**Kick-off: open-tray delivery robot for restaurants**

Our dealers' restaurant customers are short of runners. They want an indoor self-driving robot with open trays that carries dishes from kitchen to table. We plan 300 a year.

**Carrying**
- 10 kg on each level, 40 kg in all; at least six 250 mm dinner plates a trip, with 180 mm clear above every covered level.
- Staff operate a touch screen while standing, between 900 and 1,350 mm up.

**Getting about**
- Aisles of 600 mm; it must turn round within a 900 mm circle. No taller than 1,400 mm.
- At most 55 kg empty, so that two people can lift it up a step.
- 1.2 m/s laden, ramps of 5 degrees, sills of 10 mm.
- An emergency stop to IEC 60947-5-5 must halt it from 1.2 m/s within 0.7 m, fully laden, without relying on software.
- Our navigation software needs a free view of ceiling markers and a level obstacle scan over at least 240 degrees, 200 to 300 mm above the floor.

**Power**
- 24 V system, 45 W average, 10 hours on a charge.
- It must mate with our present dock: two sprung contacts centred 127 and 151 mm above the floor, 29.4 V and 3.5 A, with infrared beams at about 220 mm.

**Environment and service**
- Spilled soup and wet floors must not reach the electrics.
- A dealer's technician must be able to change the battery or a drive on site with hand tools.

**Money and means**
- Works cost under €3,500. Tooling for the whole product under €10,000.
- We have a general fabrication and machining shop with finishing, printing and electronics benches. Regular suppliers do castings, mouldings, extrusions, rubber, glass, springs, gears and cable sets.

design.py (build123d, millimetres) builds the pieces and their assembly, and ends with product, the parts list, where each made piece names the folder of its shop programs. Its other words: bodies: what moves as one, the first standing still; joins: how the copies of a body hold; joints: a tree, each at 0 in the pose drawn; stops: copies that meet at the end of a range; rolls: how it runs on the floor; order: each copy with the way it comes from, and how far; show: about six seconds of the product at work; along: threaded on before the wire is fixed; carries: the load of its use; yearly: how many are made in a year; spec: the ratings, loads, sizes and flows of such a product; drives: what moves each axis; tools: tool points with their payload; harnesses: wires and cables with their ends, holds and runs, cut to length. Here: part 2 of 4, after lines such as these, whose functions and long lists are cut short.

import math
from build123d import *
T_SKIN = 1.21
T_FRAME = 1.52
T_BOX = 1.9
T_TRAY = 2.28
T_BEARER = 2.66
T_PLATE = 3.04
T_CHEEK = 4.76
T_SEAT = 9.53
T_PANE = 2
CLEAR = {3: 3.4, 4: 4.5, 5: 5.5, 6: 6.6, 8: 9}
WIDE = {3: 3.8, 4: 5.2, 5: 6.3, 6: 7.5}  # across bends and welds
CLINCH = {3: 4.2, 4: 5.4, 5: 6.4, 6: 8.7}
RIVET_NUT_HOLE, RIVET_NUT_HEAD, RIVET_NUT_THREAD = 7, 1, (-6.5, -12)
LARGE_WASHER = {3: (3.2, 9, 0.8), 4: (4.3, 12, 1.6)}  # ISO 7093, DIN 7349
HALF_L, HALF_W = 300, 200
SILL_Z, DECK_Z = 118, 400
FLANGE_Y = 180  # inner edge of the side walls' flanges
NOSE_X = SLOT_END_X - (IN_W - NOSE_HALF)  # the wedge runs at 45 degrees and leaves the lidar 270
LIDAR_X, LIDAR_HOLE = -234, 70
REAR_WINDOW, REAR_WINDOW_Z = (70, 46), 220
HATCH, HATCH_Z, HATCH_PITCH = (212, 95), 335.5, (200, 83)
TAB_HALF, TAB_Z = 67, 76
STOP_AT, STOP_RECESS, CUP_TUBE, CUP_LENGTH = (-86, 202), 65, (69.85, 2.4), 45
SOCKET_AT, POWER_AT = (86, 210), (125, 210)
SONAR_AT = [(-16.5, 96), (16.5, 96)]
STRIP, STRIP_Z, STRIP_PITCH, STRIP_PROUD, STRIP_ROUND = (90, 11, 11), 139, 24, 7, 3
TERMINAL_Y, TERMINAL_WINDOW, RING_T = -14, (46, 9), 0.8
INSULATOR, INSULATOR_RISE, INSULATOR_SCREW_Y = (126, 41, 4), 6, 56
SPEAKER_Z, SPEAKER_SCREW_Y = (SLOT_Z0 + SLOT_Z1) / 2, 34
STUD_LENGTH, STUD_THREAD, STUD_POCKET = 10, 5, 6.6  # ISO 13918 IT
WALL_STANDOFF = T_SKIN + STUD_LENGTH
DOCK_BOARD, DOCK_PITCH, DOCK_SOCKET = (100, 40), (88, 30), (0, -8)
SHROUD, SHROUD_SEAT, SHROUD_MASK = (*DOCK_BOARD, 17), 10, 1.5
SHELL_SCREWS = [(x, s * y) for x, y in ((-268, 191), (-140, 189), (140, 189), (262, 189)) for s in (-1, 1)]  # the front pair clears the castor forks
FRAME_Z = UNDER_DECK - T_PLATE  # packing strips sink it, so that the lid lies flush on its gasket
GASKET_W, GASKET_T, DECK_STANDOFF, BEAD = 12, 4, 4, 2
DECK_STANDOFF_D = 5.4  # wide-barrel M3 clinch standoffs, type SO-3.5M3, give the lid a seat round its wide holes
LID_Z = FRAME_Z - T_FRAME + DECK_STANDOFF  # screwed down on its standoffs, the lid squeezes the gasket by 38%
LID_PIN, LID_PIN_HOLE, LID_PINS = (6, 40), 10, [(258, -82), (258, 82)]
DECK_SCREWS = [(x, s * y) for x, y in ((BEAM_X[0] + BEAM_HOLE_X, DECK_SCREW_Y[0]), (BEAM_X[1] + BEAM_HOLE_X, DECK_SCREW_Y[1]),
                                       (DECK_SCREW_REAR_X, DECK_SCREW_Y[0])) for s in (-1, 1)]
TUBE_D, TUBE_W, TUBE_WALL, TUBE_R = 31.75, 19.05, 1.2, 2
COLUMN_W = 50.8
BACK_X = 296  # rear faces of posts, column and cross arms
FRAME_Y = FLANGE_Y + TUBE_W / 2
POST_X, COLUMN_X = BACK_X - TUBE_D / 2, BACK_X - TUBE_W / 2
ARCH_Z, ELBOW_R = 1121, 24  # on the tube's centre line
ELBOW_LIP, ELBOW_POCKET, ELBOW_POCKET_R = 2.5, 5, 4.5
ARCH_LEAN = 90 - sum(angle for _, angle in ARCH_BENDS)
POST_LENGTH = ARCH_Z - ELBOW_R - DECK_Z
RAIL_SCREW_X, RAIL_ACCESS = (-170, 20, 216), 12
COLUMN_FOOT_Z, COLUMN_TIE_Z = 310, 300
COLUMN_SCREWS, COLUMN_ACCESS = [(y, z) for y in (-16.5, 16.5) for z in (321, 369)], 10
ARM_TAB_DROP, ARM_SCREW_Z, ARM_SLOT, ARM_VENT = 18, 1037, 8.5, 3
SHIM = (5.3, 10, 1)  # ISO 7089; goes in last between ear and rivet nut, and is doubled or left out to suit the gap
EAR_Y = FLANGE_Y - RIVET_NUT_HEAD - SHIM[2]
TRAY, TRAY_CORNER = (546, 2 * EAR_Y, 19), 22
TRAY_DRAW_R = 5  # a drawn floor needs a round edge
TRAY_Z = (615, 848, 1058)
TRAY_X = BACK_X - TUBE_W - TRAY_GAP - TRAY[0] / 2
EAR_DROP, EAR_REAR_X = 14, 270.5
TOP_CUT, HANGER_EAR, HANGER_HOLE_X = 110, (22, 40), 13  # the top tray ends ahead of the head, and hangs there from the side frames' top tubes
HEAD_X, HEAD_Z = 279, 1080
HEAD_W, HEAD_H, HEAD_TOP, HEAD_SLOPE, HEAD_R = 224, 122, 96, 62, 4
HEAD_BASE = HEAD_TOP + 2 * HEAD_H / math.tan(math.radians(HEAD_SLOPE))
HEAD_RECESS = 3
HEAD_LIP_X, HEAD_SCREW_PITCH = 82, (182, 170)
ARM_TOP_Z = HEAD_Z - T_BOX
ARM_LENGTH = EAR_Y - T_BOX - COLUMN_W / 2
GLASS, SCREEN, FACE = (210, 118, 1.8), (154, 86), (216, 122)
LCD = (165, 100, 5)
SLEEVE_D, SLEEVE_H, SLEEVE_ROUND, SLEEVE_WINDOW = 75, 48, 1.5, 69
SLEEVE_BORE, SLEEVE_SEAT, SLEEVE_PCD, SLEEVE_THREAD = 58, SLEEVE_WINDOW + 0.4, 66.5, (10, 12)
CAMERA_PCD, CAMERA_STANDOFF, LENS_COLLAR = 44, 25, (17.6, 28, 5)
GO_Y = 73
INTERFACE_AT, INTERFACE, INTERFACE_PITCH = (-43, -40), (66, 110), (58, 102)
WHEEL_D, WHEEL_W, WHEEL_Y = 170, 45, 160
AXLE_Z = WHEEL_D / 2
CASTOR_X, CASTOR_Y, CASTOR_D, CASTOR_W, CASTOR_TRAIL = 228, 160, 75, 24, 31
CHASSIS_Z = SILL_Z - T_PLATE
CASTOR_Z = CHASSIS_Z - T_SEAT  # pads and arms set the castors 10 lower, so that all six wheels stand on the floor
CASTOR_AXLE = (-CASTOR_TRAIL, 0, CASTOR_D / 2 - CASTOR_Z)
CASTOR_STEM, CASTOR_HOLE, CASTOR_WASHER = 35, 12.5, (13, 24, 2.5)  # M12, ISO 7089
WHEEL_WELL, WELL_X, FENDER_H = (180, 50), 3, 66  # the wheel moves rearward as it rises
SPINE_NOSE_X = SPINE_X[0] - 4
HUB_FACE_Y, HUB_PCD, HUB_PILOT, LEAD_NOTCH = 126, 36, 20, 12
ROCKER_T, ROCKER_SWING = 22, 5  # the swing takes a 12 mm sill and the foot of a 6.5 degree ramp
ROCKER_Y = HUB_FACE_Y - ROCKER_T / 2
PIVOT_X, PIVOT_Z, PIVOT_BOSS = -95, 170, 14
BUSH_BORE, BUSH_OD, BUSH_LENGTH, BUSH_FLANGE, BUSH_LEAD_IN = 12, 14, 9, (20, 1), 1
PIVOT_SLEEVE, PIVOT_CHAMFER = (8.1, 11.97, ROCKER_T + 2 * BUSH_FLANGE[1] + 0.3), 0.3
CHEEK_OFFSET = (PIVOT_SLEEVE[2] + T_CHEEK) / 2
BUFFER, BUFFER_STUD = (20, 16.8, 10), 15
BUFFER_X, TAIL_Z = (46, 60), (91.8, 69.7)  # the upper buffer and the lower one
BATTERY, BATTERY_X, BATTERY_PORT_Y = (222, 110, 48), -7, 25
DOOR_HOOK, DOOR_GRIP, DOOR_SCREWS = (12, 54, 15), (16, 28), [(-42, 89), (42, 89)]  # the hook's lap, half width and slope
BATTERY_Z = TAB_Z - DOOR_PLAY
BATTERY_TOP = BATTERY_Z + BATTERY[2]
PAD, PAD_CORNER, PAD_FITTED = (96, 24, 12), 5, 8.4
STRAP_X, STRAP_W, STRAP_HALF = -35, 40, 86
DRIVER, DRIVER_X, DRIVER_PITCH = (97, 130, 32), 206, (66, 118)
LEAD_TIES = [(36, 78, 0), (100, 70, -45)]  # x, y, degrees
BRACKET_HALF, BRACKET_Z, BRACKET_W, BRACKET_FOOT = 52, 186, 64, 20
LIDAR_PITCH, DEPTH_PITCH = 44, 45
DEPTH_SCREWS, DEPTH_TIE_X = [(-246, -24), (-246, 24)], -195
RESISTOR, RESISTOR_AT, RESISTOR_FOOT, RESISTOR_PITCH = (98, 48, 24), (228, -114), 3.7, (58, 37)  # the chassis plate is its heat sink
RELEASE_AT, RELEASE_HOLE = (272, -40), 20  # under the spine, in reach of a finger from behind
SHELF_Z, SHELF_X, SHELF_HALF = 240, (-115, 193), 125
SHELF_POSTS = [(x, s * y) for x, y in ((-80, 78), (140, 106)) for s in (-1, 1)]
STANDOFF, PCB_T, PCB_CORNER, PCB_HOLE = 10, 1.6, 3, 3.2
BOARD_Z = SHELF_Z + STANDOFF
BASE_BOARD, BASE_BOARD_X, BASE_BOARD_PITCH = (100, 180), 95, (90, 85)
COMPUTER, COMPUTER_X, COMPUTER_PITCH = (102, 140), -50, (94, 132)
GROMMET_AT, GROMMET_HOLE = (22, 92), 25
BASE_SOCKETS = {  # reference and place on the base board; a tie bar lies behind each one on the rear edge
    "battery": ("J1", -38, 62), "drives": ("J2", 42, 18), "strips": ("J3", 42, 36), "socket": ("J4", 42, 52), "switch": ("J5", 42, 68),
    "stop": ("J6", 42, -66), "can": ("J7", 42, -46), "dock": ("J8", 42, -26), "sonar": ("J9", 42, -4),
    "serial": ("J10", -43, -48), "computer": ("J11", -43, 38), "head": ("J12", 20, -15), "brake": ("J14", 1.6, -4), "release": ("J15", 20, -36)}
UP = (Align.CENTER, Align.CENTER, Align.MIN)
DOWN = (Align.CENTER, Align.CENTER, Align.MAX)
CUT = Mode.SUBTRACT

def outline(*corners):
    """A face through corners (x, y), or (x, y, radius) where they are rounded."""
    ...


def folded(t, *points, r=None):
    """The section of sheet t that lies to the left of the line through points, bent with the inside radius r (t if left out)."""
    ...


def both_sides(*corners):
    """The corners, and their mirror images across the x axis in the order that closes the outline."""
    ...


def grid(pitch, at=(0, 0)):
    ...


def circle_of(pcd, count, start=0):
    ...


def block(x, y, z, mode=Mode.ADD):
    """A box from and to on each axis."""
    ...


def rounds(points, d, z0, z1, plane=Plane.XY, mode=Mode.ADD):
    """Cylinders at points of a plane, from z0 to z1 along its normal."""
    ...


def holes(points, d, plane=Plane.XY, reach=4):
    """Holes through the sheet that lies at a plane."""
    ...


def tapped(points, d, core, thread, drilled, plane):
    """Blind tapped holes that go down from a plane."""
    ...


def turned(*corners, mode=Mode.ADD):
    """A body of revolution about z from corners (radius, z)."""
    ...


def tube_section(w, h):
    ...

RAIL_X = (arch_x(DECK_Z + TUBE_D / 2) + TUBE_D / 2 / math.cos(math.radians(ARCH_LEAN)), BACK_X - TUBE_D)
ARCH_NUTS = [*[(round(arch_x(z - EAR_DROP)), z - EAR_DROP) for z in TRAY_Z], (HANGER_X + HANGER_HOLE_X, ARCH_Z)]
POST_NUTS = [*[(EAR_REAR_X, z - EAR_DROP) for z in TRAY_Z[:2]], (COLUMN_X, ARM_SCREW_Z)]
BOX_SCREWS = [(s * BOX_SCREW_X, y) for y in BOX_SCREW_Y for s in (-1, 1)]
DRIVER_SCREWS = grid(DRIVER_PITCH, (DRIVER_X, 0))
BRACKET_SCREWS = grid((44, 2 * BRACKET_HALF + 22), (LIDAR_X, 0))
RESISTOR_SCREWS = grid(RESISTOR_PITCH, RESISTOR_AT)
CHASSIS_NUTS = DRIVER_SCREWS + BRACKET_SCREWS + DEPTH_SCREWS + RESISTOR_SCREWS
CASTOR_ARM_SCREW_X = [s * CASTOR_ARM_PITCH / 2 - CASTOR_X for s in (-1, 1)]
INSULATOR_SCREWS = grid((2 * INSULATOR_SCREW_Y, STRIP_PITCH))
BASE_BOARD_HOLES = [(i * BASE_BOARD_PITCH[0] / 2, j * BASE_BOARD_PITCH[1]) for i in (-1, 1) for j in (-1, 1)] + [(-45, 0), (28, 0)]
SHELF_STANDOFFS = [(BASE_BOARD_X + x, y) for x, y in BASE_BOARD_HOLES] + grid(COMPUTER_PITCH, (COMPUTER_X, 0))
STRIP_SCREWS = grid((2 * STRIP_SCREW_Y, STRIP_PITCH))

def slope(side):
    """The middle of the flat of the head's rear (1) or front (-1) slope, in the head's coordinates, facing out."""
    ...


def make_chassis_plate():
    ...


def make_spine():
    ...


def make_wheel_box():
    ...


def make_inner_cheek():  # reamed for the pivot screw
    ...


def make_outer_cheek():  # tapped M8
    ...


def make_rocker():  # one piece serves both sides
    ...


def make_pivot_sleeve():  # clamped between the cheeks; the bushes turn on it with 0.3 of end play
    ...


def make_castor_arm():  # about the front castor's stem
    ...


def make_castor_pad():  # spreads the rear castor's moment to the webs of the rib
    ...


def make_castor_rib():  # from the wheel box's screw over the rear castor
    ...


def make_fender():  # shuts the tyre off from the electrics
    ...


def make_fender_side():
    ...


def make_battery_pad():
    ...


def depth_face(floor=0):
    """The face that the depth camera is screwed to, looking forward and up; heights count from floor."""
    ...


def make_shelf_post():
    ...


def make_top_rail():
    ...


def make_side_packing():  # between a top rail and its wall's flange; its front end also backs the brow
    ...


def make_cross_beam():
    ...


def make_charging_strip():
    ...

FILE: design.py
def make_right_post():
    with BuildPart() as post:
        extrude(tube_section(TUBE_D, TUBE_W), POST_LENGTH)
        holes([(x - POST_X, z - DECK_Z) for x, z in POST_NUTS], RIVET_NUT_HOLE, Plane.XZ.offset(TUBE_W / 2))
    return post.part


def make_left_post():
    with BuildPart() as post:
        mirror(make_right_post(), Plane.XZ)
    return post.part


def make_frame_elbow():  # no tube bends so tightly, so the corner is a piece of its own
    with BuildPart() as elbow:
        with BuildSketch(Plane.XZ):
            with Locations((ELBOW_R, 0)):
                RectangleRounded(TUBE_D, TUBE_W, TUBE_R)
        revolve(axis=Axis.Z, revolution_arc=90)
        with BuildSketch(Plane.XZ.offset(-ELBOW_POCKET), Plane.YZ):  # leaves lips thin enough to weld to the tubes
            with Locations((ELBOW_R, 0)):
                RectangleRounded(TUBE_D - 2 * ELBOW_LIP, TUBE_W - 2 * ELBOW_LIP, ELBOW_POCKET_R)
        extrude(amount=ELBOW_POCKET, mode=CUT)
    return elbow.part


def make_bottom_rail():
    lean = math.radians(ARCH_LEAN)
    with BuildPart() as rail:
        extrude(Plane.YZ.offset(RAIL_X[1]) * tube_section(TUBE_W, TUBE_D), RAIL_X[0] - RAIL_X[1] - 10)
        split(bisect_by=Plane((RAIL_X[0], 0, 0), z_dir=(math.cos(lean), 0, -math.sin(lean))))
        holes([(x, 0) for x in RAIL_SCREW_X], RAIL_ACCESS, Plane.XY.offset(TUBE_D / 2))
        holes([(x, 0) for x in RAIL_SCREW_X], WIDE[6], Plane.XY.offset(-TUBE_D / 2))
    return rail.part


def make_column():
    screws = [(y, z - COLUMN_FOOT_Z) for y, z in COLUMN_SCREWS]
    with BuildPart() as column:
        extrude(tube_section(TUBE_W, COLUMN_W), ARM_TOP_Z - COLUMN_FOOT_Z)
        holes(screws, COLUMN_ACCESS, Plane.YZ.offset(TUBE_W / 2))
        holes(screws, CLEAR[5], Plane.YZ.offset(-TUBE_W / 2))
    return column.part


def make_cross_arm():
    with BuildPart() as arm:
        extrude(tube_section(TUBE_W, TUBE_D), ARM_LENGTH / 2, both=True)
        holes([(0, 0)], ARM_VENT, Plane.XZ.offset(TUBE_D / 2))  # weld vent underneath
    return arm.part


def make_arm_tab():
    top, foot = ARM_TOP_Z - ARM_SCREW_Z, ARM_TOP_Z - TUBE_D - ARM_TAB_DROP - ARM_SCREW_Z
    with BuildPart() as tab:
        extrude(outline(*[(x, z, TUBE_R) for x, z in ((-TUBE_W / 2, foot), (TUBE_W / 2, foot), (TUBE_W / 2, top), (-TUBE_W / 2, top))]), T_BOX)
        with BuildSketch():  # takes up the scatter in height between column and side frame
            SlotOverall(ARM_SLOT, CLEAR[5], rotation=90)
        extrude(amount=T_BOX, mode=CUT)
    return tab.part


def tray_form(inset, high):
    """The tray's outside (inset 0) or its inside (inset by the sheet), as a solid."""
    with BuildPart(mode=Mode.PRIVATE) as form:
        with BuildSketch(Plane.XY.offset(inset)):
            RectangleRounded(TRAY[0] - 2 * inset, TRAY[1] - 2 * inset, TRAY_CORNER - inset)
        extrude(amount=high - inset)
        fillet(form.edges().group_by(Axis.Z)[0], TRAY_DRAW_R + T_TRAY - inset)
    return form.part


def make_tray():
    with BuildPart() as tray:
        add(tray_form(0, TRAY[2]))
        add(tray_form(T_TRAY, TRAY[2]), mode=CUT)
    return tray.part


def make_top_tray():  # drawn like the others, then cut
    with BuildPart() as tray:
        add(make_tray())
        block((TRAY[0] / 2 - TOP_CUT, TRAY[0]), (-HALF_W, HALF_W), (-1, TRAY[2] + 1), CUT)
    return tray.part


def make_tray_hanger():  # the top tray's rear rim, with ears that rise on either side of the head
    rim, high, (deep, wide) = TRAY[2], ARCH_Z - TRAY_Z[2], HANGER_EAR
    top, root, r = high + 10, EAR_Y - 2 * T_BEARER - 0.5, TRAY_DRAW_R + T_TRAY
    half = [(EAR_Y - wide, rim, 6), (EAR_Y - wide, top, 6), (HALF_W, top), (HALF_W, rim + 2), (root, rim + 2), (root, rim / 2)]
    with BuildPart() as hanger:
        extrude(folded(T_BEARER, (deep, EAR_Y), (0, EAR_Y), (0, -EAR_Y), (deep, -EAR_Y)), top)
        extrude(Plane.YZ * outline(*[(s * c[0], *c[1:]) for s in (1, -1) for c in half[::s]]), 30, both=True, mode=Mode.INTERSECT)
        fillet(hanger.edges().filter_by(Axis.Y).group_by(Axis.X)[-1], 4)
        extrude(Plane.YZ * outline((-EAR_Y, rim), (-EAR_Y, 0, r), (EAR_Y, 0, r), (EAR_Y, rim)), T_BEARER)
        holes([(HANGER_HOLE_X, high)], WIDE[5], Plane.XZ, HALF_W)
    return hanger.part


def make_tray_bearer():
    drop = EAR_DROP + 8
    with BuildPart() as bearer:
        extrude(Plane.YZ * folded(T_BEARER, (EAR_Y, -drop), (EAR_Y, 0), (-EAR_Y, 0), (-EAR_Y, -drop)), 30, both=True)
        plan = both_sides((-28, 145), (-10, 163), (-10, HALF_W), (6, HALF_W), (6, 163), (0, 145))
        extrude(outline(*plan), -drop, mode=Mode.INTERSECT)
        fillet(bearer.edges().filter_by(Axis.Y).group_by(Axis.Z)[0], 4)
        holes([(0, -EAR_DROP)], WIDE[5], Plane.XZ, HALF_W)
    return bearer.part


# ---------------------------------------------------------------- head

def make_head_floor():
    with BuildPart() as floor:
        with BuildSketch():
            RectangleRounded(204, HEAD_W - 2 * HEAD_RECESS, 3)
            with Locations((COLUMN_X - HEAD_X, 0)):  # over the column's bore
                RectangleRounded(TUBE_W - 3, COLUMN_W - 4, 2, mode=CUT)
            with Locations((55, 0)), GridLocations(0, 10, 1, 9):  # vents
                SlotOverall(30, 3, mode=CUT)
        extrude(amount=-T_BOX)
        holes(grid(HEAD_SCREW_PITCH), WIDE[4])
        holes(grid(INTERFACE_PITCH, INTERFACE_AT), CLINCH[3])
    return floor.part


def make_head_hood():
    with BuildPart() as hood:
        section = folded(T_BOX, (HEAD_LIP_X, 0), (HEAD_BASE / 2, 0), (HEAD_TOP / 2, HEAD_H), (-HEAD_TOP / 2, HEAD_H), (-HEAD_BASE / 2, 0),
                         (-HEAD_LIP_X, 0), r=HEAD_R)
        extrude(Plane.XZ * section, HEAD_W / 2, both=True)
        for side, size in ((1, (LCD[0] + 2, LCD[1] + 2)), (-1, (110, 60))):  # for the display and the aerial
            with BuildSketch(slope(side)):
                RectangleRounded(*size, 1.5)
            extrude(amount=-T_BOX, mode=CUT)
        top = Plane.XY.offset(HEAD_H)
        holes([(0, GO_Y)], 19.2, top)
        holes([(0, 0)], 26, top)
        holes(circle_of(SLEEVE_PCD, 3, 90), CLEAR[3], top)
        holes(circle_of(CAMERA_PCD, 3, 30), CLINCH[3], top)
        holes(grid(HEAD_SCREW_PITCH), CLINCH[4])
    return hood.part


def make_head_side():
    a = math.radians(HEAD_SLOPE)
    base, top = HEAD_BASE / 2 - T_BOX / math.tan(a / 2), HEAD_TOP / 2 - T_BOX * math.tan(a / 2)
    half = [(HEAD_LIP_X - 0.3, 0.2), (HEAD_LIP_X - 0.3, T_BOX + 0.1), (base - 0.2, T_BOX + 0.1, HEAD_R), (top - 0.1, HEAD_H - T_BOX - 0.1, HEAD_R)]
    with BuildPart() as side:
        extrude(outline(*[(s * c[0], *c[1:]) for s in (1, -1) for c in half[::s]]), T_BOX)
    return side.part


def make_face_panel():
    with BuildPart() as face:
        with BuildSketch():
            RectangleRounded(*FACE, 3)
        extrude(amount=T_PANE)
    return face.part


def make_camera_sleeve():
    r, bore, seat = SLEEVE_D / 2, SLEEVE_BORE / 2, SLEEVE_SEAT / 2
    with BuildPart() as sleeve:
        turned((bore, 0), (r, 0), (r, SLEEVE_H, SLEEVE_ROUND), (seat, SLEEVE_H), (seat, SLEEVE_H - T_PANE), (bore, SLEEVE_H - T_PANE))
        tapped([(y, x) for x, y in circle_of(SLEEVE_PCD, 3, 90)], 3, 2.5, *SLEEVE_THREAD, Plane.YX)
    return sleeve.part


def make_camera_window():
    with BuildPart() as window:
        Cylinder(SLEEVE_WINDOW / 2, T_PANE, align=UP)
    return window.part


def make_lens_collar():  # stuck under the window; keeps the lamps' light out of the lens
    return make_ring(*LENS_COLLAR)


# ---------------------------------------------------------------- the maker's boards

def make_card(size, screws):
    with BuildPart() as card:
        with BuildSketch():
            RectangleRounded(*size, PCB_CORNER)
        extrude(amount=PCB_T)
        holes(screws, PCB_HOLE)
    return card.part


def make_base_board():
    _, x, y = BASE_SOCKETS["brake"]
    with BuildPart() as board:
        add(make_card(BASE_BOARD, BASE_BOARD_HOLES))
        holes([(x + s * 6.17, y - 3) for s in (-1, 1)], 3)  # pegs of the Molex Mega-Fit header
    return board.part


def make_dock_board():
    return make_card(DOCK_BOARD, grid(DOCK_PITCH))


# ---------------------------------------------------------------- bought: 6.5-inch hub motor
# Its axis is z, outward from the face of the mounting flange

HUB_Z0, HUB_MID, HUB_Z1 = (WHEEL_Y - HUB_FACE_Y + s * WHEEL_W / 2 for s in (-1, 0, 1))
RIM_R, STATOR_R, STACK, MAGNET_T, AIR_GAP = 67, 56, 20, 3, 0.6
SLOTS, POLES = 27, 30
HUB_BEARING, HUB_SHOULDER = (17, 35, 10), 22  # 6003
HUB_BEARING_Z = (HUB_Z0 + 1.5, HUB_Z1 - 13)
YOKE_R = STATOR_R + AIR_GAP + MAGNET_T


def make_hub_stator():
    with BuildPart() as stator:
        pilot, axle, shoulder = HUB_PILOT / 2 - 0.03, HUB_BEARING[0] / 2, HUB_SHOULDER / 2
        turned((0, -14), (pilot - 0.8, -14), (pilot, -13.2), (pilot, 0), (24, 0), (24, 9), (shoulder, 9), (shoulder, HUB_BEARING_Z[0]),
               (axle, HUB_BEARING_Z[0]), (axle, HUB_Z1 - 3), (0, HUB_Z1 - 3))
        holes(circle_of(HUB_PCD, 4, 45), 6, reach=9)
        rounds([(0, 0)], HUB_SHOULDER, HUB_BEARING_Z[0] + HUB_BEARING[2], HUB_BEARING_Z[1])  # the carrier's hub locates both inner rings
        rounds([(0, 0)], 76, HUB_MID - 1.5, HUB_MID + 1.5)
        with BuildSketch(Plane.XY.offset(HUB_MID)):  # laminations
            Circle(STATOR_R)
            Circle(STATOR_R - 2, mode=CUT)
            with PolarLocations(STATOR_R - 1, SLOTS, 180 / SLOTS):
                Rectangle(4, 2.5, mode=CUT)
            with PolarLocations(47.5, SLOTS):
                Rectangle(15, 4.5)
            Circle(41)
            Circle(36, mode=CUT)
        extrude(amount=STACK / 2, both=True)
    return stator.part


def make_hub_winding():
    with BuildPart() as winding:
        with Locations((0, 0, HUB_MID)), PolarLocations(47.5, SLOTS):
            Box(11, 9, STACK + 7)
            Box(11, 4.5, STACK, mode=CUT)
        turned((40, HUB_MID - 13.5), (43, HUB_MID - 13.5), (43, HUB_MID - 11), (40, HUB_MID - 11))  # the links between the coils
    return winding.part


def make_hub_magnets():
    with BuildPart() as magnets:
        with BuildSketch(Plane.XY.offset(HUB_MID)):
            Circle(YOKE_R + 3)  # steel yoke
            Circle(STATOR_R + AIR_GAP, mode=CUT)
            with PolarLocations(YOKE_R - MAGNET_T, POLES):
                Rectangle(2 * MAGNET_T, 1.2, mode=CUT)
        extrude(amount=STACK / 2 + 1, both=True)
    return magnets.part


def make_hub_rotor():
    seat, z = HUB_BEARING[1] / 2, HUB_BEARING_Z[1]
    with BuildPart() as rotor:
        turned((0, HUB_Z1), (28, HUB_Z1), (31, HUB_Z1 - 3), (55, HUB_Z1 - 3), (58, HUB_Z1), (RIM_R, HUB_Z1), (RIM_R, HUB_Z0 + 3), (YOKE_R + 3, HUB_Z0 + 3),
               (YOKE_R + 3, HUB_Z1 - 6), (seat + 4, HUB_Z1 - 6), (seat + 4, z), (seat, z), (seat, z + 10), (15, z + 10), (15, z + 11), (0, z + 11))
    return rotor.part


def make_hub_cover():
    seat, z = HUB_BEARING[1] / 2, HUB_BEARING_Z[0]
    with BuildPart() as cover:
        turned((15, HUB_Z0), (RIM_R, HUB_Z0), (RIM_R, HUB_Z0 + 3), (seat + 4, HUB_Z0 + 3), (seat + 4, z + 10), (seat, z + 10), (seat, z), (15, z))
    return cover.part


def make_hub_tyre():
    with BuildPart() as tyre:
        turned((RIM_R, HUB_Z0), (WHEEL_D / 2, HUB_Z0, 7), (WHEEL_D / 2, HUB_Z1, 7), (RIM_R, HUB_Z1))
    return tyre.part


def make_ring(bore, outside, high):
    with BuildPart() as ring:
        Cylinder(outside / 2, high, align=UP)
        Hole(bore / 2)
    return ring.part


def make_hub_encoder():
    with BuildPart() as encoder:
        turned((12, HUB_MID - 8.5), (33, HUB_MID - 8.5), (33, HUB_MID - 7), (12, HUB_MID - 7))
        rounds(circle_of(58, 3), 5, HUB_MID - 7, HUB_MID - 1.5)
        block((21, 27), (-3, 3), (HUB_MID - 10, HUB_MID - 8.5))  # reading head
    return encoder.part


# ---------------------------------------------------------------- bought: castor, seated at z = 0, trailing toward -x

def make_castor_stem():
    with BuildPart() as stem:
        turned((0, -14), (8, -14), (8, -5), (24, -5), (24, 0), (6, 0), (6, CASTOR_STEM - 1), (5, CASTOR_STEM), (0, CASTOR_STEM))
    return stem.part


def make_castor_fork():
    x, _, z = CASTOR_AXLE
    with BuildPart() as fork:
        with BuildSketch(Plane.XY.offset(-5.2)):
            Circle(31)
            with Locations((x, 0)):
                RectangleRounded(60, 42, 4)
        extrude(amount=-90)
        side = outline((32, 0), (32, -14), (x + 8, z - 9, 5), (x - 30, z - 9, 4), (x - 30, -19), (-30, -14), (-30, 0))
        extrude(Plane.XZ * side, 32, both=True, mode=Mode.INTERSECT)
        rounds([(0, 0)], 55, -100, -16, mode=CUT)
        gap = outline((-70, -100), (0, -100), (0, -16), (-31, -16), (-31, 0), (-52, 0), (-52, -26), (-70, -26))  # open on top between hood and bridge
        extrude(Plane.XZ * gap, CASTOR_W / 2 + 2.2, both=True, mode=CUT)
        rounds([(0, 0)], 16.2, -14.2, 0, mode=CUT)
        rounds([(x, z)], 8, -21, 21, Plane.XZ)
        for side in (-1, 1):  # head and nut of the axle bolt
            with BuildSketch(Plane((x, side * 21, z), z_dir=(0, side, 0))):
                RegularPolygon(6.5, 6, major_radius=False)
            extrude(amount=4.5)
    return fork.part


def make_castor_wheel():
    r, w = CASTOR_D / 2, CASTOR_W / 2
    with BuildPart() as wheel:
        turned(*both_sides((4.1, w + 2), (9, w + 2), (10, w - 0.5), (26, w - 1.5), (26.5, w), (r, w, 10.8)))
    return wheel.part


# ---------------------------------------------------------------- bought: electric units

def socket(at, size, out, wall=0.8):
    """A connector's shroud with its mouth at a point; size is across x, y and z, out the axis that it opens along."""
    at, out = Vector(at), Vector(out)
    deep = abs(out.dot(Vector(size)))
    with Locations(at - out * deep / 2):
        Box(*size)
    with Locations(at - out * (deep / 2 - wall)):
        Box(*(s - 2 * wall for s in size), mode=CUT)
    if deep > 12:  # USB and RJ45 sockets carry their contacts on a tongue
        with Locations(at - out * (deep + wall) / 2 + Vector(0, 0, 1.5)):
            Box(*(deep - wall if along else 11 for along in (out.X, out.Y)), 1.8)


XT60_CONTACTS = [(-3.6, 0), (3.6, 0)]
BATTERY_PORT = (-BATTERY[0] / 2, BATTERY_PORT_Y, BATTERY[2] / 2)


def make_battery():
    with BuildPart() as pack:
        Box(*BATTERY, align=UP)
        fillet(pack.edges(), 5)
        with Locations(BATTERY_PORT):  # XT60
            Box(17, 16, 8.6, mode=CUT)
        rounds(XT60_CONTACTS, 4.3, 0.5, 9, Plane(BATTERY_PORT, (0, 1, 0), (1, 0, 0)))
    return pack.part


DRIVER_PORTS = {"phases": (-DRIVER[0] / 2 - 9, 42, 14), "encoder": (-DRIVER[0] / 2 - 7, 17, 14),
                "power": (28, 18, DRIVER[2] + 9), "can": (28, -42, DRIVER[2] + 7)}


def make_motor_driver():
    long, wide, high = DRIVER
    with BuildPart() as driver:
        Box(long, wide, 3, align=UP)
        Box(long, wide - 26, high, align=UP)
        holes(grid(DRIVER_PITCH), CLEAR[4])
        with Locations((-14, 0, high)), GridLocations(0, 6, 1, 11):
            Box(56, 3, 6, mode=CUT)
        for side in (-1, 1):
            for name, size in (("phases", (9, 18, 17.4)), ("encoder", (7, 24.6, 8))):
                x, y, z = DRIVER_PORTS[name]
                socket((x, side * y, z), size, (-1, 0, 0))
        socket(DRIVER_PORTS["power"], (10.2, 17.6, 9), (0, 0, 1))
        rounds(XT60_CONTACTS, 3.5, 0.5, 9, Plane(DRIVER_PORTS["power"], (0, 1, 0), (0, 0, -1)))
        socket(DRIVER_PORTS["can"], (8, 12, 7), (0, 0, 1))
    return driver.part


def make_brake_resistor():
    long, wide, high = RESISTOR
    with BuildPart() as resistor:
        Box(long, 27, high, align=UP)
        fillet(resistor.edges().filter_by(Axis.X).group_by(Axis.Z)[-1], 3)
        with Locations((0, 0, high)), GridLocations(0, 4, 1, 5):  # fins
            Box(long, 2, 4, mode=CUT)
        Box(long, wide, RESISTOR_FOOT, align=UP)
        holes(grid(RESISTOR_PITCH), CLEAR[4])
    return resistor.part


RELEASE_DEEP, RELEASE_TABS, RELEASE_BALL, RELEASE_TIP = 22, 5.5, 16.6, 10


def make_release_switch():
    r = RELEASE_HOLE / 2
    with BuildPart() as body:
        turned((0, -14), (r - 0.15, -14), (r - 0.15, 0), (11.5, 0), (11.5, 2, 1), (0, 2))
        for side in (-1, 1):  # sprung wings, which snap behind the panel
            wing = outline(*[(side * x, z) for x, z in ((r - 1, -T_FRAME), (r, -T_FRAME), (r + 0.7, -2.9), (r - 0.2, -13), (r - 1, -13))])
            extrude(Plane.XZ * wing, 2.5, both=True)
        Sphere(RELEASE_BALL / 2 + 0.2, mode=CUT)
        with Locations((0, 0, -RELEASE_DEEP)), GridLocations(0, RELEASE_TABS, 1, 3):
            Box(4.8, 0.8, 8, align=UP)
    return body.part


def make_release_button():
    r, rise = RELEASE_BALL / 2, RELEASE_BALL * math.tan(math.radians(RELEASE_TIP))
    with BuildPart() as button:
        Sphere(r)
        side = outline((-2 * r, -r / 2), (2 * r, -r / 2), (2 * r, 1.8 + rise), (0, 1.8), (-2 * r, 1.8 + rise))
        extrude(Plane.YZ * Rot(0, 0, RELEASE_TIP) * side, 2 * r, both=True, mode=Mode.INTERSECT)
    return button.part


COMPUTER_PORTS = {  # mouth, shroud, way out
    "lan": ((52, 0, 9.4), (21, 16, 15.6), (1, 0, 0)), "ceiling": ((52, -22, 6.6), (14, 18.4, 10), (1, 0, 0)),
    "lidar": ((-52, -12, 6.6), (14, 18.4, 10), (-1, 0, 0)), "depth": ((-52, 12, 6.6), (14, 18.4, 10), (-1, 0, 0)),
    "power": ((44, 48, 10.6), (10.8, 10.2, 9), (0, 0, 1)), "serial": ((44, -48, 7.6), (6.8, 10, 6), (0, 0, 1)),
    "audio": ((-44, 44, 7.6), (6.8, 8, 6), (0, 0, 1))}


def make_computer():
    with BuildPart() as computer:
        add(make_card(COMPUTER, grid(COMPUTER_PITCH)))
        block((-14, 14), (-14, 14), (0, 4))
        with Locations((0, -50, PCB_T)), GridLocations(16, 0, 4, 1):
            Box(10, 14, 1.2, align=UP)
        for port in COMPUTER_PORTS.values():
            socket(*port)
    return computer.part


def make_computer_heat_sink():
    with BuildPart() as sink:
        Box(54, 74, 3, align=UP)
        with GridLocations(0, 6, 1, 13):
            Box(54, 2, 24, align=UP)
    return sink.part


INTERFACE_PORTS = {
    "lan": ((-10, 56, 9.4), (16, 21, 15.6), (0, 1, 0)), "power": ((22, 22, 8.6), (8, 9.6, 7), (0, 0, 1)),
    "display": ((22, -26, 6.6), (7, 22, 5), (0, 0, 1)), "button": ((16, 42, 7.6), (6.8, 8, 6), (0, 0, 1))}
AERIAL_PORT = (-6, -30, PCB_T + 1.2)


def make_interface_board():
    with BuildPart() as board:
        add(make_card(INTERFACE, grid(INTERFACE_PITCH)))
        block((-22, 8), (-15, 15), (0, 9))
        rounds([AERIAL_PORT[:2]], 2, 0, AERIAL_PORT[2])
        for port in INTERFACE_PORTS.values():
            socket(*port)
    return board.part


DISPLAY_PORT, CAMERA_PORT, AERIAL = (-40, 0, -LCD[2] - 8), (0, 0, -6), (48, 12, 0.8)


def make_display_glass():
    with BuildPart() as glass:
        with BuildSketch():
            RectangleRounded(*GLASS[:2], 6)
            Rectangle(*SCREEN, mode=CUT)
        extrude(amount=GLASS[2])
    return glass.part


def make_display_panel():
    with BuildPart() as panel:
        Box(*SCREEN, GLASS[2], align=UP)
        Box(*LCD, align=DOWN)
        block((-60, 30), (-20, 20), (-LCD[2] - 3, -LCD[2]))  # touch controller
        socket(DISPLAY_PORT, (22, 7, 5), (0, 0, -1))
    return panel.part


def make_aerial():
    with BuildPart() as aerial:
        Box(*AERIAL, align=DOWN)
    return aerial.part


def make_ceiling_camera():
    with BuildPart() as camera:
        turned((0, 0), (26.5, 0), (26.5, PCB_T), (9, PCB_T), (9, 10), (7, 10), (7, 17), (9, 17), (9, 22), (0, 22))
        holes(circle_of(CAMERA_PCD, 3, 30), CLEAR[3])
        rounds(circle_of(34, 6), 5, PCB_T, 14)  # infrared lamps
        rounds([CAMERA_PORT[:2]], 7, CAMERA_PORT[2], 0)  # the lead's strain relief
    return camera.part


LIDAR_BASE, LIDAR_D, LIDAR_HEAD_H = (60, 60, 45), 52, 52
LIDAR_PORT = (LIDAR_BASE[0] / 2, -12, 12)


def make_lidar_base():
    with BuildPart() as base:
        with BuildSketch():
            RectangleRounded(*LIDAR_BASE[:2], 6)
        extrude(amount=LIDAR_BASE[2])
        rounds(grid((LIDAR_PITCH, LIDAR_PITCH)), 3, 0, 6, mode=CUT)
        with Locations(LIDAR_PORT):  # USB-C
            Box(14, 9, 3.4, mode=CUT)
    return base.part


def make_lidar_head():
    with BuildPart() as head:
        turned((0, 0), (LIDAR_D / 2, 0), (LIDAR_D / 2, LIDAR_HEAD_H, 3), (0, LIDAR_HEAD_H))
    return head.part


def make_depth_camera():
    with BuildPart() as camera:
        with BuildSketch():
            SlotOverall(90, 25)
        extrude(amount=25)
        rounds([(-30, 0), (-8, 0), (20, 0), (32, 0)], 9, 24, 25, mode=CUT)
        rounds([(-DEPTH_PITCH / 2, 0), (DEPTH_PITCH / 2, 0)], 3, 0, 6, mode=CUT)
        Box(9, 3.4, 14, mode=CUT)  # USB-C
    return camera.part


SPEAKER_DEEP, SPEAKER_EAR = 18, 7


def make_loudspeaker():
    with BuildPart() as speaker:
        with BuildSketch():
            RectangleRounded(58, 36, 6)
        extrude(amount=SPEAKER_DEEP)
        with BuildSketch():
            SlotCenterToCenter(2 * SPEAKER_SCREW_Y, 10)
        extrude(amount=SPEAKER_EAR)
        holes([(-SPEAKER_SCREW_Y, 0), (SPEAKER_SCREW_Y, 0)], 3, reach=SPEAKER_EAR)
        with BuildSketch():
            SlotOverall(52, 31)
        extrude(amount=3, mode=CUT)
    return speaker.part


SONAR_LENGTH = 20


def make_ultrasonic_sensor():
    with BuildPart() as sensor:
        turned((0, -SONAR_LENGTH), (9, -SONAR_LENGTH), (9, 0), (12, 0), (12, 3.5, 1.5), (8, 3.5), (7, 0.5), (0, 0.5))
    return sensor.part


STOP_DEEP, STOP_RISE, STOP_PANEL, STOP_NUT, STOP_BLOCK = 47, 39, 2, (29, 6), (10, 38)


def make_stop_body():
    with BuildPart() as body:
        turned((0, -13), (11, -13), (11, 0), (14.75, 0), (14.75, 11, 1.2), (9.2, 11), (9.2, 5), (0, 5))
    return body.part


def make_stop_head():
    with BuildPart() as head:
        turned((0, 10.2), (9, 10.2), (9, 20), (15, 20, 1.5), (15, STOP_RISE, 9.5), (0, STOP_RISE))
        with BuildSketch(Plane.XY.offset(STOP_RISE)):  # arrows for the release
            for angle in (0, 120, 240):
                SlotArc(CenterArc((0, 0), 5.7, angle, 60), 1.05)
            with PolarLocations(5.7, 3):
                RegularPolygon(2.1, 3, rotation=30)
        extrude(amount=-0.7, mode=CUT)
    return head.part


def make_stop_nut():
    d, high = STOP_NUT
    with BuildPart() as nut:
        rounds([(0, 0)], d, -STOP_PANEL - high, -STOP_PANEL)
        with PolarLocations(d / 2, 12):
            Hole(1.45)
        Hole(11)
    return nut.part


def make_stop_contacts():
    with BuildPart() as contacts:
        block((-14.75, 14.75), (-14.75, 14.75), (-19, -13))
        fillet(contacts.edges().filter_by(Axis.Z), 2)
        with Locations((0, 0, -STOP_DEEP)), GridLocations(STOP_BLOCK[0], 0, 2, 1):
            Box(STOP_BLOCK[0] - 0.3, STOP_BLOCK[1], STOP_DEEP - 19, align=UP)
        with Locations((0, 0, 8 - STOP_DEEP)), GridLocations(*STOP_BLOCK, 2, 2):  # wire entries
            Box(4.5, 12, 4.5, mode=CUT)
        terminals = grid((STOP_BLOCK[0], STOP_BLOCK[1] - 10))
        rounds(terminals, 6.5, -STOP_DEEP, 3 - STOP_DEEP, mode=CUT)
        rounds(terminals, 5.5, 1 - STOP_DEEP, 3.4 - STOP_DEEP)
        with Locations(*[(*p, 1 - STOP_DEEP) for p in terminals]):
            Box(5.5, 1, 1.6, mode=CUT)
    return contacts.part


BUTTON_DEEP, BUTTON_TABS = 37, 8


def make_button_body(barrel):
    r = barrel / 2
    with BuildPart() as body:
        turned((0, -30), (r - 1, -30), (r - 1, -16), (r, -16), (r, 0), (r + 1.5, 0), (r + 1.5, 1.4), (r + 0.7, 2.2), (r - 2.4, 2.2), (r - 2.4, -3.4), (0, -3.4))
        with Locations((0, 0, -BUTTON_DEEP)), GridLocations(BUTTON_TABS, 0, 2, 1):
            Box(0.5, 2.8, 7, align=UP)
    return body.part


def make_button_cap(barrel):
    with BuildPart() as cap:
        turned((0, -0.3), (barrel / 2 - 2.5, -0.3), (barrel / 2 - 2.5, 5, 1), (0, 5))
    return cap.part


SOCKET_DEEP, SOCKET_TABS = 18.5, 6


def make_charging_socket():
    with BuildPart() as jack:
        turned((0, -14), (6, -14), (6, 0), (6.9, 0), (6.9, 1.5), (6.4, 2), (3.15, 2), (3.15, -8), (1.22, -8), (1.22, 1), (0, 1))  # 5.5 x 2.5 barrel
        with Locations((0, 0, -SOCKET_DEEP)), GridLocations(SOCKET_TABS, 0, 2, 1):
            Box(0.4, 2.2, 4.5, align=UP)
    return jack.part

# ---------------------------------------------------------------- bought: small parts

def make_screw(d, length, cap=False):
    """ISO 7380 button head or ISO 4762 cap screw; the head bears at z = 0."""
    head, high, key = ({3: (5.5, 3, 2.5), 5: (8.5, 5, 4), 6: (10, 6, 5), 8: (13, 8, 6)} if cap
                       else {3: (5.7, 1.65, 2), 4: (7.6, 2.2, 2.5), 5: (9.5, 2.75, 3), 6: (10.5, 3.3, 4)})[d]
    crown = [(head / 2, 0.9 * high), (0.45 * head, high)] if cap else [(head / 2, 0.15 * high), (0.42 * head, 0.7 * high, 0.3 * d), (0.65 * key, high)]
    with BuildPart() as screw:
        turned((0, -length), (0.38 * d, -length), (d / 2, 0.12 * d - length), (d / 2, 0), (head / 2, 0), *crown, (0, high))
        with BuildSketch(Plane.XY.offset(high)):
            RegularPolygon(key / 2, 6, major_radius=False)
        extrude(amount=-0.6 * high, mode=CUT)
    return screw.part


def make_hex_screw(d, length, flats, high):
    """ISO 4017; the head bears at z = 0."""
    with BuildPart() as screw:
        with BuildSketch():
            RegularPolygon(flats / 2, 6, major_radius=False)
        extrude(amount=high)
        turned((0, -length), (0.38 * d, -length), (d / 2, 0.12 * d - length), (d / 2, 0), (0, 0))
    return screw.part


def make_nut(d, flats, high, collar=0):
    with BuildPart() as nut:
        with BuildSketch():
            RegularPolygon(flats / 2, 6, major_radius=False)
        extrude(amount=high)
        if collar:
            Cylinder(0.46 * flats, high + collar, align=UP)
        Hole(d / 2)
    return nut.part


def make_clinch_nut(d):
    body, high = {3: (6.3, 1.5), 4: (7.9, 2), 5: (8.7, 2), 6: (11, 4)}[d]
    with BuildPart() as nut:
        turned((d / 2, -0.9), (CLINCH[d] / 2, -0.9), (CLINCH[d] / 2, 0), (body / 2, 0), (body / 2, high), (d / 2, high))
    return nut.part


def make_deck_nut():  # its head is clinched flush into the beam
    r, high, edge = DECK_STANDOFF_D / 2, DECK_STANDOFF, 0.2
    with BuildPart() as nut:
        turned((1.5, 0), (r, 0), (r, high - edge), (r - edge, high), (1.5, high))
    return nut.part


def make_wall_stud():
    with BuildPart() as stud:
        turned((0, 0), (3.25, 0), (3.25, 1), (2.5, 1), (2.5, STUD_LENGTH), (0, STUD_LENGTH))
        tapped([(0, 0)], 3, 2.5, STUD_THREAD, STUD_THREAD + 2.5, Plane.XY.offset(STUD_LENGTH))
    return stud.part


def make_lid_pin():
    r, long = LID_PIN[0] / 2, LID_PIN[1]
    with BuildPart() as stud:
        turned((0, 0), (3.75, 0), (3.75, 1), (r, 1), (r, long - 0.6), (r - 0.6, long), (0, long))
    return stud.part


def make_rivet_nut():  # as sold, before its neck is folded
    neck, foot = RIVET_NUT_THREAD
    with BuildPart() as nut:
        turned((2.5, foot), (3.05, foot), (3.45, foot + 0.4), (3.45, 0), (5, 0), (5, RIVET_NUT_HEAD), (2.8, RIVET_NUT_HEAD), (2.8, neck), (2.5, neck))
        with Locations((0, 0, -0.6)), PolarLocations(3.45, 24):  # knurl
            Box(0.3, 0.41, -foot, align=DOWN, mode=CUT)
    return nut.part


def make_bump_stop():
    foot, tip, high = BUFFER
    with BuildPart() as buffer:
        turned((0, -high), (tip / 2, -high, 1.2), (foot / 2, 0), (foot / 2 - 1, 0), (foot / 2 - 1, -1.5), (0, -1.5))
    return buffer.part


def make_bump_stop_stud():
    r = BUFFER[0] / 2 - 1
    with BuildPart() as stud:
        turned((0, -1.5), (r, -1.5), (r, 0), (3, 0), (3, BUFFER_STUD - 0.6), (2.4, BUFFER_STUD), (0, BUFFER_STUD))
    return stud.part


def make_pivot_bush():
    bore, r, (flange, t) = BUSH_BORE / 2, BUSH_OD / 2, BUSH_FLANGE
    with BuildPart() as bush:
        turned((bore, t - BUSH_LENGTH), (r - 0.2, t - BUSH_LENGTH), (r, t - BUSH_LENGTH + 0.6), (r, 0), (flange / 2, 0), (flange / 2, t), (bore, t, 0.9 * t))
        block((-0.1, 0.1), (-flange, 0), (-BUSH_LENGTH, t), CUT)  # the rolled strip's joint
    return bush.part


def make_grommet():
    r = GROMMET_HOLE / 2
    with BuildPart() as grommet:
        turned((9.5, -4, 0.4), (r + 3, -4, 0.8), (r + 3, -2, 0.8), (r, -2), (r, 0), (r + 3, 0, 0.8), (r + 3, 2, 0.8), (9.5, 2, 0.4))
    return grommet.part


def make_hole_plug():
    r = RAIL_ACCESS / 2
    with BuildPart() as plug:
        turned((0, 0), (r - 1.13, 0), (r - 1.13, -9.5), (r - 0.55, -9.5), (r + 0.32, -3.8), (r - 0.05, -0.4), (r - 0.05, 0), (7.75, 0), (7.75, 1.2), (3.9, 1.5, 90), (0, 1.5))
        with Locations((0, 0, -0.8)), PolarLocations(r, 4):  # slots between the fingers
            Box(r, 1.52, 8.7, align=DOWN, mode=CUT)
    return plug.part


TIE_MOUNT_H = 5


def make_tie_mount():
    with BuildPart() as mount:
        Box(19, 19, 1.5, align=UP)
        Box(10, 6, TIE_MOUNT_H, align=UP)
        block((-2.5, 2.5), (-3, 3), (1.5, 3.5), CUT)
    return mount.part


# ---------------------------------------------------------------- what it carries

DISH_T = 4


def make_square_dish():
    with BuildPart() as dish:
        for floor, foot, rim, mode in ((0, 150, 204, Mode.ADD), (DISH_T, 150, 196, CUT)):
            for z, side in ((floor, foot), (22, rim)):
                with BuildSketch(Plane.XY.offset(z)):
                    RectangleRounded(side, side, 5)
            loft(mode=mode)
    return dish.part


def make_round_dish():
    with BuildPart() as dish:
        turned((0, 0), (104, 0), (124, 9), (123, 12), (103, DISH_T), (0, DISH_T))
    return dish.part


def make_bread():
    with BuildPart() as bread:
        for k in range(10):
            with BuildSketch(Plane.XZ.offset(30 - 10 * k)):
                with Locations((3 * (k % 2), 31 + k % 3)):
                    RectangleRounded(74, 62 + 2 * (k % 3), 28)
        extrude(amount=-10)
        with BuildSketch():
            with Locations((0, -50)):
                RectangleRounded(84, 48, 20)
        extrude(amount=30)
    return bread.part


def make_canape():
    with BuildPart() as canape:
        Box(24, 24, 18, align=UP)
        turned((0, 18), (2, 18), (10, 29, 12), (2, 40), (14, 40), (14, 45), (2, 45), (11, 58, 14), (1, 71), (1, 84), (0, 84))
    return canape.part


def make_ham():
    with BuildPart() as ham:
        for k in range(3):
            with BuildSketch(Plane.XY.offset(9 * k)):
                with Locations((-6 * k, -6 * k)):
                    RectangleRounded(130 - 12 * k, 96 - 12 * k, 24)
        extrude(amount=9)
    return ham.part


# ---------------------------------------------------------------- where the copies stand

def at(point, normal=(0, 0, 1), x=None):
    return Plane(origin=point, x_dir=x, z_dir=normal).location


def on(place, points, z=0, flip=False):
    """Places at points of a face, along its normal or against it."""
    return [place * Location((*p, z), (180 * flip, 0, 0)) for p in points]


def pair(*places):
    """The places on the right side, turned to the left side first."""
    return [Rot(0, 0, turn) * place for turn in (180, 0) for place in places]


FLOOR = Location()
REAR = at((HALF_L, 0, 0), (1, 0, 0), (0, 1, 0))  # on the rear wall: across, up, out
HEAD = Pos(HEAD_X, 0, HEAD_Z)
HEAD_ROOF = HEAD * Pos(0, 0, HEAD_H)
HUB = at((0, HUB_FACE_Y, AXLE_Z), (0, 1, 0), (-1, 0, 0))
ROCKERS = [Location((0, s * ROCKER_Y, AXLE_Z), (90, 0, 0)) for s in (-1, 1)]
PIVOTS = [at((PIVOT_X, s * ROCKER_Y, PIVOT_Z), (0, s, 0), (s, 0, 0)) for s in (-1, 1)]  # z points outward
CASTORS = [Location((x, y, CASTOR_Z), (0, 0, 180 * (x < 0))) for x, y in grid((2 * CASTOR_X, 2 * CASTOR_Y))]
STEM_GRIPS = [T_SEAT] * 2 + [T_SEAT + T_PLATE + T_BOX] * 2
SPINE_NOSE = Plane.YZ.offset(SPINE_NOSE_X).location
BATTERY_AT, RESISTOR_PLACE = Pos(BATTERY_X, 0, BATTERY_Z), Pos(*RESISTOR_AT, SILL_Z)
RELEASE = at((*RELEASE_AT, TAB_Z), (0, 0, -1), (1, 0, 0))
STOP = REAR * Pos(*STOP_AT, -T_SKIN - CUP_LENGTH)
POWER, GO, JACK = REAR * Pos(POWER_AT), HEAD_ROOF * Pos(0, GO_Y), REAR * Pos(SOCKET_AT)
STRIPS = REAR * Pos(0, STRIP_Z, -WALL_STANDOFF)
DOCK = REAR * Pos(0, REAR_WINDOW_Z, -WALL_STANDOFF - SHROUD_SEAT - PCB_T)
SPEAKER = at((NOSE_X + T_SKIN, 0, SPEAKER_Z), (1, 0, 0), (0, 1, 0))
LIDAR = Pos(LIDAR_X, 0, BRACKET_Z)
DEPTH = depth_face().location
DRIVER_AT, COMPUTER_AT, BASE_BOARD_AT = Pos(DRIVER_X, 0, SILL_Z), Pos(COMPUTER_X, 0, BOARD_Z), Pos(BASE_BOARD_X, 0, BOARD_Z)
INTERFACE_PLACE = HEAD * Pos(*INTERFACE_AT, STANDOFF - T_BOX)
DISPLAY, FACE_AT = HEAD * slope(1).location, HEAD * slope(-1).location
CAMERA = HEAD_ROOF * Pos(0, 0, CAMERA_STANDOFF - T_BOX)
COLUMN_FACE = at((BACK_X - TUBE_W, 0, 0), (1, 0, 0), (0, 1, 0))
DISHES = [Pos(TRAY_X, 0, z + T_TRAY) for z in TRAY_Z]
RAIL_SCREWS = [(x, s * FRAME_Y) for s in (-1, 1) for x in RAIL_SCREW_X]
TERMINALS = on(STRIPS, [(TERMINAL_Y, s * STRIP_PITCH / 2) for s in (1, -1)], WALL_STANDOFF + STRIP_PROUD - STRIP[2], True)
EARS = [point for front, rear in zip(ARCH_NUTS, [*POST_NUTS[:2], ARCH_NUTS[3]]) for point in (front, rear)]  # the last is the hanger's

AT = {
    "Castor stem": CASTORS, "Castor fork": CASTORS,
    "Castor wheel": [c * Location(CASTOR_AXLE, (90, 0, 0)) for c in CASTORS],
    "Castor washer": [c * Pos(0, 0, grip) for c, grip in zip(CASTORS, STEM_GRIPS)],
    "Castor nut": [c * Pos(0, 0, grip + CASTOR_WASHER[2]) for c, grip in zip(CASTORS, STEM_GRIPS)],
    "Castor arm": [Location((-CASTOR_X, s * CASTOR_Y, CASTOR_Z), (0, 0, 180 * (s < 0))) for s in (-1, 1)],
    "Castor arm screw": on(FLOOR, [(x, s * ROCKER_Y) for s in (-1, 1) for x in CASTOR_ARM_SCREW_X], CASTOR_Z, True),
    "Chassis nut": on(FLOOR, CHASSIS_NUTS, CHASSIS_Z, True),
    "Door nut": on(SPINE_NOSE, DOOR_SCREWS, T_FRAME),
    "Battery pad": [Location((x, 0, z), (0, 0, 90))  # one presses on the pack; the other lies on the door ahead of it
                    for x, z in ((STRAP_X, BATTERY_TOP + PAD_FITTED - PAD[2]), (BATTERY_X - (BATTERY[0] + PAD[1]) / 2, BATTERY_Z))],
    "Door screw": on(SPINE_NOSE, DOOR_SCREWS, -T_FRAME, True),
    "Hub bearing": pair(*[HUB * Pos(0, 0, z) for z in HUB_BEARING_Z]),
    "Motor screw": pair(*on(HUB, circle_of(HUB_PCD, 4, 45), -ROCKER_T, True)),
    "Pivot bush": [pivot * Location((0, 0, s * ROCKER_T / 2), (0, 180 * (s < 0), 0)) for pivot in PIVOTS for s in (-1, 1)],
    "Pivot sleeve": [pivot * Pos(0, 0, -PIVOT_SLEEVE[2] / 2) for pivot in PIVOTS],
    "Pivot screw": [pivot * Location((0, 0, -CHEEK_OFFSET - T_CHEEK / 2), (180, 0, 0)) for pivot in PIVOTS],
    **{name: [Location((PIVOT_X, s * (ROCKER_Y + offset), PIVOT_Z), (90, 0, 0)) for s in (-1, 1)]
       for name, offset in (("Inner cheek", -CHEEK_OFFSET), ("Outer cheek", CHEEK_OFFSET))},
    "Bump stop": [Location((x, s * ROCKER_Y, z), (turn, 0, 0)) for s in (-1, 1) for x, z, turn in zip(BUFFER_X, TAIL_Z, (180, 0))],
    "Box nut": pair(*on(FLOOR, BOX_SCREWS, SILL_Z)),
    "Box screw": pair(*on(FLOOR, BOX_SCREWS, CHASSIS_Z - T_BOX, True)),
    "Driver screw": on(FLOOR, DRIVER_SCREWS, SILL_Z + 3),
    "Tie mount": [Location((x, s * y, SILL_Z), (0, 0, s * turn)) for s in (-1, 1) for x, y, turn in LEAD_TIES]
    + [Pos(DEPTH_TIE_X, 0, SILL_Z), Pos(STRAP_X, BATTERY_PORT_Y, BATTERY_TOP + PAD_FITTED + T_BOX),
       at((DRIVER_X + DRIVER[0] / 2, RELEASE_AT[1], SILL_Z + 21), (1, 0, 0), (0, 0, 1))],
    "Bracket screw": on(FLOOR, BRACKET_SCREWS + DEPTH_SCREWS, SILL_Z + T_BOX),
    "Sensor screw": on(LIDAR, grid((LIDAR_PITCH, LIDAR_PITCH)), -T_BOX, True) + on(DEPTH, [(-DEPTH_PITCH / 2, 0), (DEPTH_PITCH / 2, 0)], -T_BOX, True),
    "Shelf post": on(FLOOR, SHELF_POSTS, SILL_Z),
    "Post screw": on(FLOOR, SHELF_POSTS[:2], CHASSIS_Z - T_FRAME, True) + on(FLOOR, SHELF_POSTS[2:], CHASSIS_Z, True),
    "Shelf screw": on(FLOOR, SHELF_POSTS, SHELF_Z + T_BOX),
    "Shelf standoff": on(FLOOR, SHELF_STANDOFFS, SHELF_Z),
    "Board screw": on(FLOOR, SHELF_STANDOFFS, BOARD_Z + PCB_T),
    "Resistor screw": on(FLOOR, RESISTOR_SCREWS, SILL_Z + RESISTOR_FOOT),
    "Shell nut": on(FLOOR, sorted(SHELL_SCREWS, key=lambda p: p[1]), SILL_Z + T_SKIN),
    "Shell washer": on(FLOOR, SHELL_SCREWS, CHASSIS_Z, True),
    "Shell screw": on(FLOOR, SHELL_SCREWS, CHASSIS_Z - LARGE_WASHER[4][2], True),
    "Rail nut": on(FLOOR, RAIL_SCREWS, FRAME_Z - T_FRAME, True),
    "Rail screw": on(FLOOR, RAIL_SCREWS, DECK_Z + TUBE_WALL),
    "Rail plug": on(FLOOR, RAIL_SCREWS, DECK_Z + TUBE_D),
    "Deck nut": on(FLOOR, DECK_SCREWS, FRAME_Z - T_FRAME),
    "Deck screw": on(FLOOR, DECK_SCREWS, LID_Z + T_BOX),
    "Lid pin": on(FLOOR, LID_PINS, LID_Z, True),
    "Column nut": on(COLUMN_FACE, COLUMN_SCREWS, -T_FRAME, True),
    "Column screw": on(COLUMN_FACE, COLUMN_SCREWS, TUBE_WALL),
    "Hatch nut": on(REAR, grid(HATCH_PITCH, (0, HATCH_Z)), -T_SKIN - T_FRAME, True),
    "Hatch screw": on(REAR, grid(HATCH_PITCH, (0, HATCH_Z))),
    "Wall stud": on(REAR, grid(DOCK_PITCH, (0, REAR_WINDOW_Z)), -T_SKIN, True) + on(STRIPS, INSULATOR_SCREWS, STUD_LENGTH, True),
    "Dock board screw": on(DOCK, grid(DOCK_PITCH), 0, True),
    "Charging strip": on(STRIPS, [(0, STRIP_PITCH / 2), (0, -STRIP_PITCH / 2)], WALL_STANDOFF + STRIP_PROUD - STRIP[2]),
    "Strip screw": on(STRIPS, STRIP_SCREWS, -INSULATOR[2], True),
    "Terminal screw": [place * Pos(0, 0, RING_T) for place in TERMINALS],
    "Insulator washer": on(STRIPS, INSULATOR_SCREWS, -INSULATOR[2], True),
    "Insulator screw": on(STRIPS, INSULATOR_SCREWS, -INSULATOR[2] - LARGE_WASHER[3][2], True),
    "Ultrasonic sensor": on(REAR, SONAR_AT), "Ultrasonic nut": on(REAR, SONAR_AT, -T_SKIN, True),
    "Speaker screw": on(SPEAKER, [(-SPEAKER_SCREW_Y, 0), (SPEAKER_SCREW_Y, 0)], -T_SKIN, True),
    "Rivet nut": [at((x, s * FLANGE_Y, z), (0, -s, 0)) for s in (-1, 1) for x, z in ARCH_NUTS + POST_NUTS],
    "Arm screw": [at((COLUMN_X, s * (EAR_Y - T_BOX), ARM_SCREW_Z), (0, -s, 0)) for s in (-1, 1)],
    "Arm shim": [at((COLUMN_X, s * EAR_Y, ARM_SCREW_Z), (0, s, 0)) for s in (-1, 1)],
    "Tray shim": [at((x, s * EAR_Y, z), (0, s, 0)) for x, z in EARS for s in (-1, 1)],
    "Tray bearer": [Pos(x, 0, z + EAR_DROP) for x, z in EARS[:5]],
    "Tray screw": [at((x, s * (EAR_Y - T_BEARER), z), (0, -s, 0)) for x, z in EARS for s in (-1, 1)],
    "Head standoff": on(HEAD, grid(INTERFACE_PITCH, INTERFACE_AT), -T_BOX),
    "Interface screw": on(INTERFACE_PLACE, grid(INTERFACE_PITCH), PCB_T),
    "Head nut": on(HEAD, grid(HEAD_SCREW_PITCH), T_BOX),
    "Head screw": on(HEAD, grid(HEAD_SCREW_PITCH), -T_BOX, True),
    "Camera standoff": on(HEAD_ROOF, circle_of(CAMERA_PCD, 3, 30), -T_BOX),
    "Camera screw": on(CAMERA, circle_of(CAMERA_PCD, 3, 30), PCB_T),
    "Sleeve screw": on(HEAD_ROOF, circle_of(SLEEVE_PCD, 3, 90), -T_BOX, True),
    "Canape": on(DISHES[1], [p for middle in grid((76, 76)) for p in grid((38, 38), middle)], DISH_T),
}

if __name__ == "__main__":
    m3x6, m3x8, m3x16, m4x8, m4x10 = (make_screw(*size) for size in ((3, 6), (3, 8), (3, 16), (4, 8), (4, 10)))
    m5x12, m5x16, m6x14 = (make_screw(*size) for size in ((5, 12), (5, 16), (6, 14)))
    cap_m5x8, cap_m6x16, cap_m6x30, cap_m8x25, cap_m8x35 = (make_screw(*size, cap=True) for size in ((5, 8), (6, 16), (6, 30), (8, 25), (8, 35)))
    clinch = {d: make_clinch_nut(d) for d in CLINCH}
    standoff, camera_standoff, wall_stud = make_ring(3, CLINCH[3], STANDOFF), make_ring(3, CLINCH[3], CAMERA_STANDOFF), make_wall_stud()
    castor_washer, rail_plug, hex_m4x8 = make_ring(*CASTOR_WASHER), make_hole_plug(), make_hex_screw(4, 8, 7, 2.8)
    stem, fork, castor_wheel, castor_nut = make_castor_stem(), make_castor_fork(), make_castor_wheel(), make_nut(12, 18, 10.8, 3.6)
    stator, winding, encoder, magnets = make_hub_stator(), make_hub_winding(), make_hub_encoder(), make_hub_magnets()
    rotor, cover, tyre = make_hub_rotor(), make_hub_cover(), make_hub_tyre()
    inner_ring, outer_ring = make_ring(HUB_BEARING[0], 22.8, HUB_BEARING[2]), make_ring(22.9, *HUB_BEARING[1:])
    rocker, bush, pivot_sleeve, bump_stop, bump_stop_stud = make_rocker(), make_pivot_bush(), make_pivot_sleeve(), make_bump_stop(), make_bump_stop_stud()
    wheel_box, inner_cheek, outer_cheek, fender, fender_side = make_wheel_box(), make_inner_cheek(), make_outer_cheek(), make_fender(), make_fender_side()
    castor_arm, castor_pad, castor_rib, shelf_post = make_castor_arm(), make_castor_pad(), make_castor_rib(), make_shelf_post()
    large_washer, shim, battery_pad = {d: make_ring(*size) for d, size in LARGE_WASHER.items()}, make_ring(*SHIM), make_battery_pad()
    top_rail, cross_beam, strip, tie_mount = make_top_rail(), make_cross_beam(), make_charging_strip(), make_tie_mount()
    side_packing, deck_nut, lid_pin = make_side_packing(), make_deck_nut(), make_lid_pin()
    sonar, sonar_nut, rivet_nut = make_ultrasonic_sensor(), make_ring(18, 24, 4), make_rivet_nut()
    elbow, bottom_rail, cross_arm, arm_tab = make_frame_elbow(), make_bottom_rail(), make_cross_arm(), make_arm_tab()
    tray, bearer, head_side, round_dish, canape = make_tray(), make_tray_bearer(), make_head_side(), make_round_dish(), make_canape()

    assembly = Compound(children=[
        Pos(0, 0, CHASSIS_Z) * make_chassis_plate(),  # Chassis plate-1
        Pos(0, 0, TAB_Z) * make_spine(),  # Spine-1
        *[Pos(WELL_X, 0) * place * fender for place in pair(Pos(0, WHEEL_Y, SILL_Z))],  # Fender
        *[Pos(WELL_X, 0) * place * fender_side for place in pair(Location((0, WHEEL_Y + WHEEL_WELL[1] / 2 + T_SKIN, SILL_Z), (90, 0, 0)))],  # Fender side
        *[Pos(0, s * CASTOR_Y, SILL_Z) * castor_rib for s in (-1, 1)],  # Castor rib
        *[place * castor_pad for place in CASTORS[2:]],  # Castor pad
        *[place * clinch[4] for place in AT["Chassis nut"]],  # Chassis nut
        *[place * clinch[4] for place in AT["Door nut"]],  # Door nut
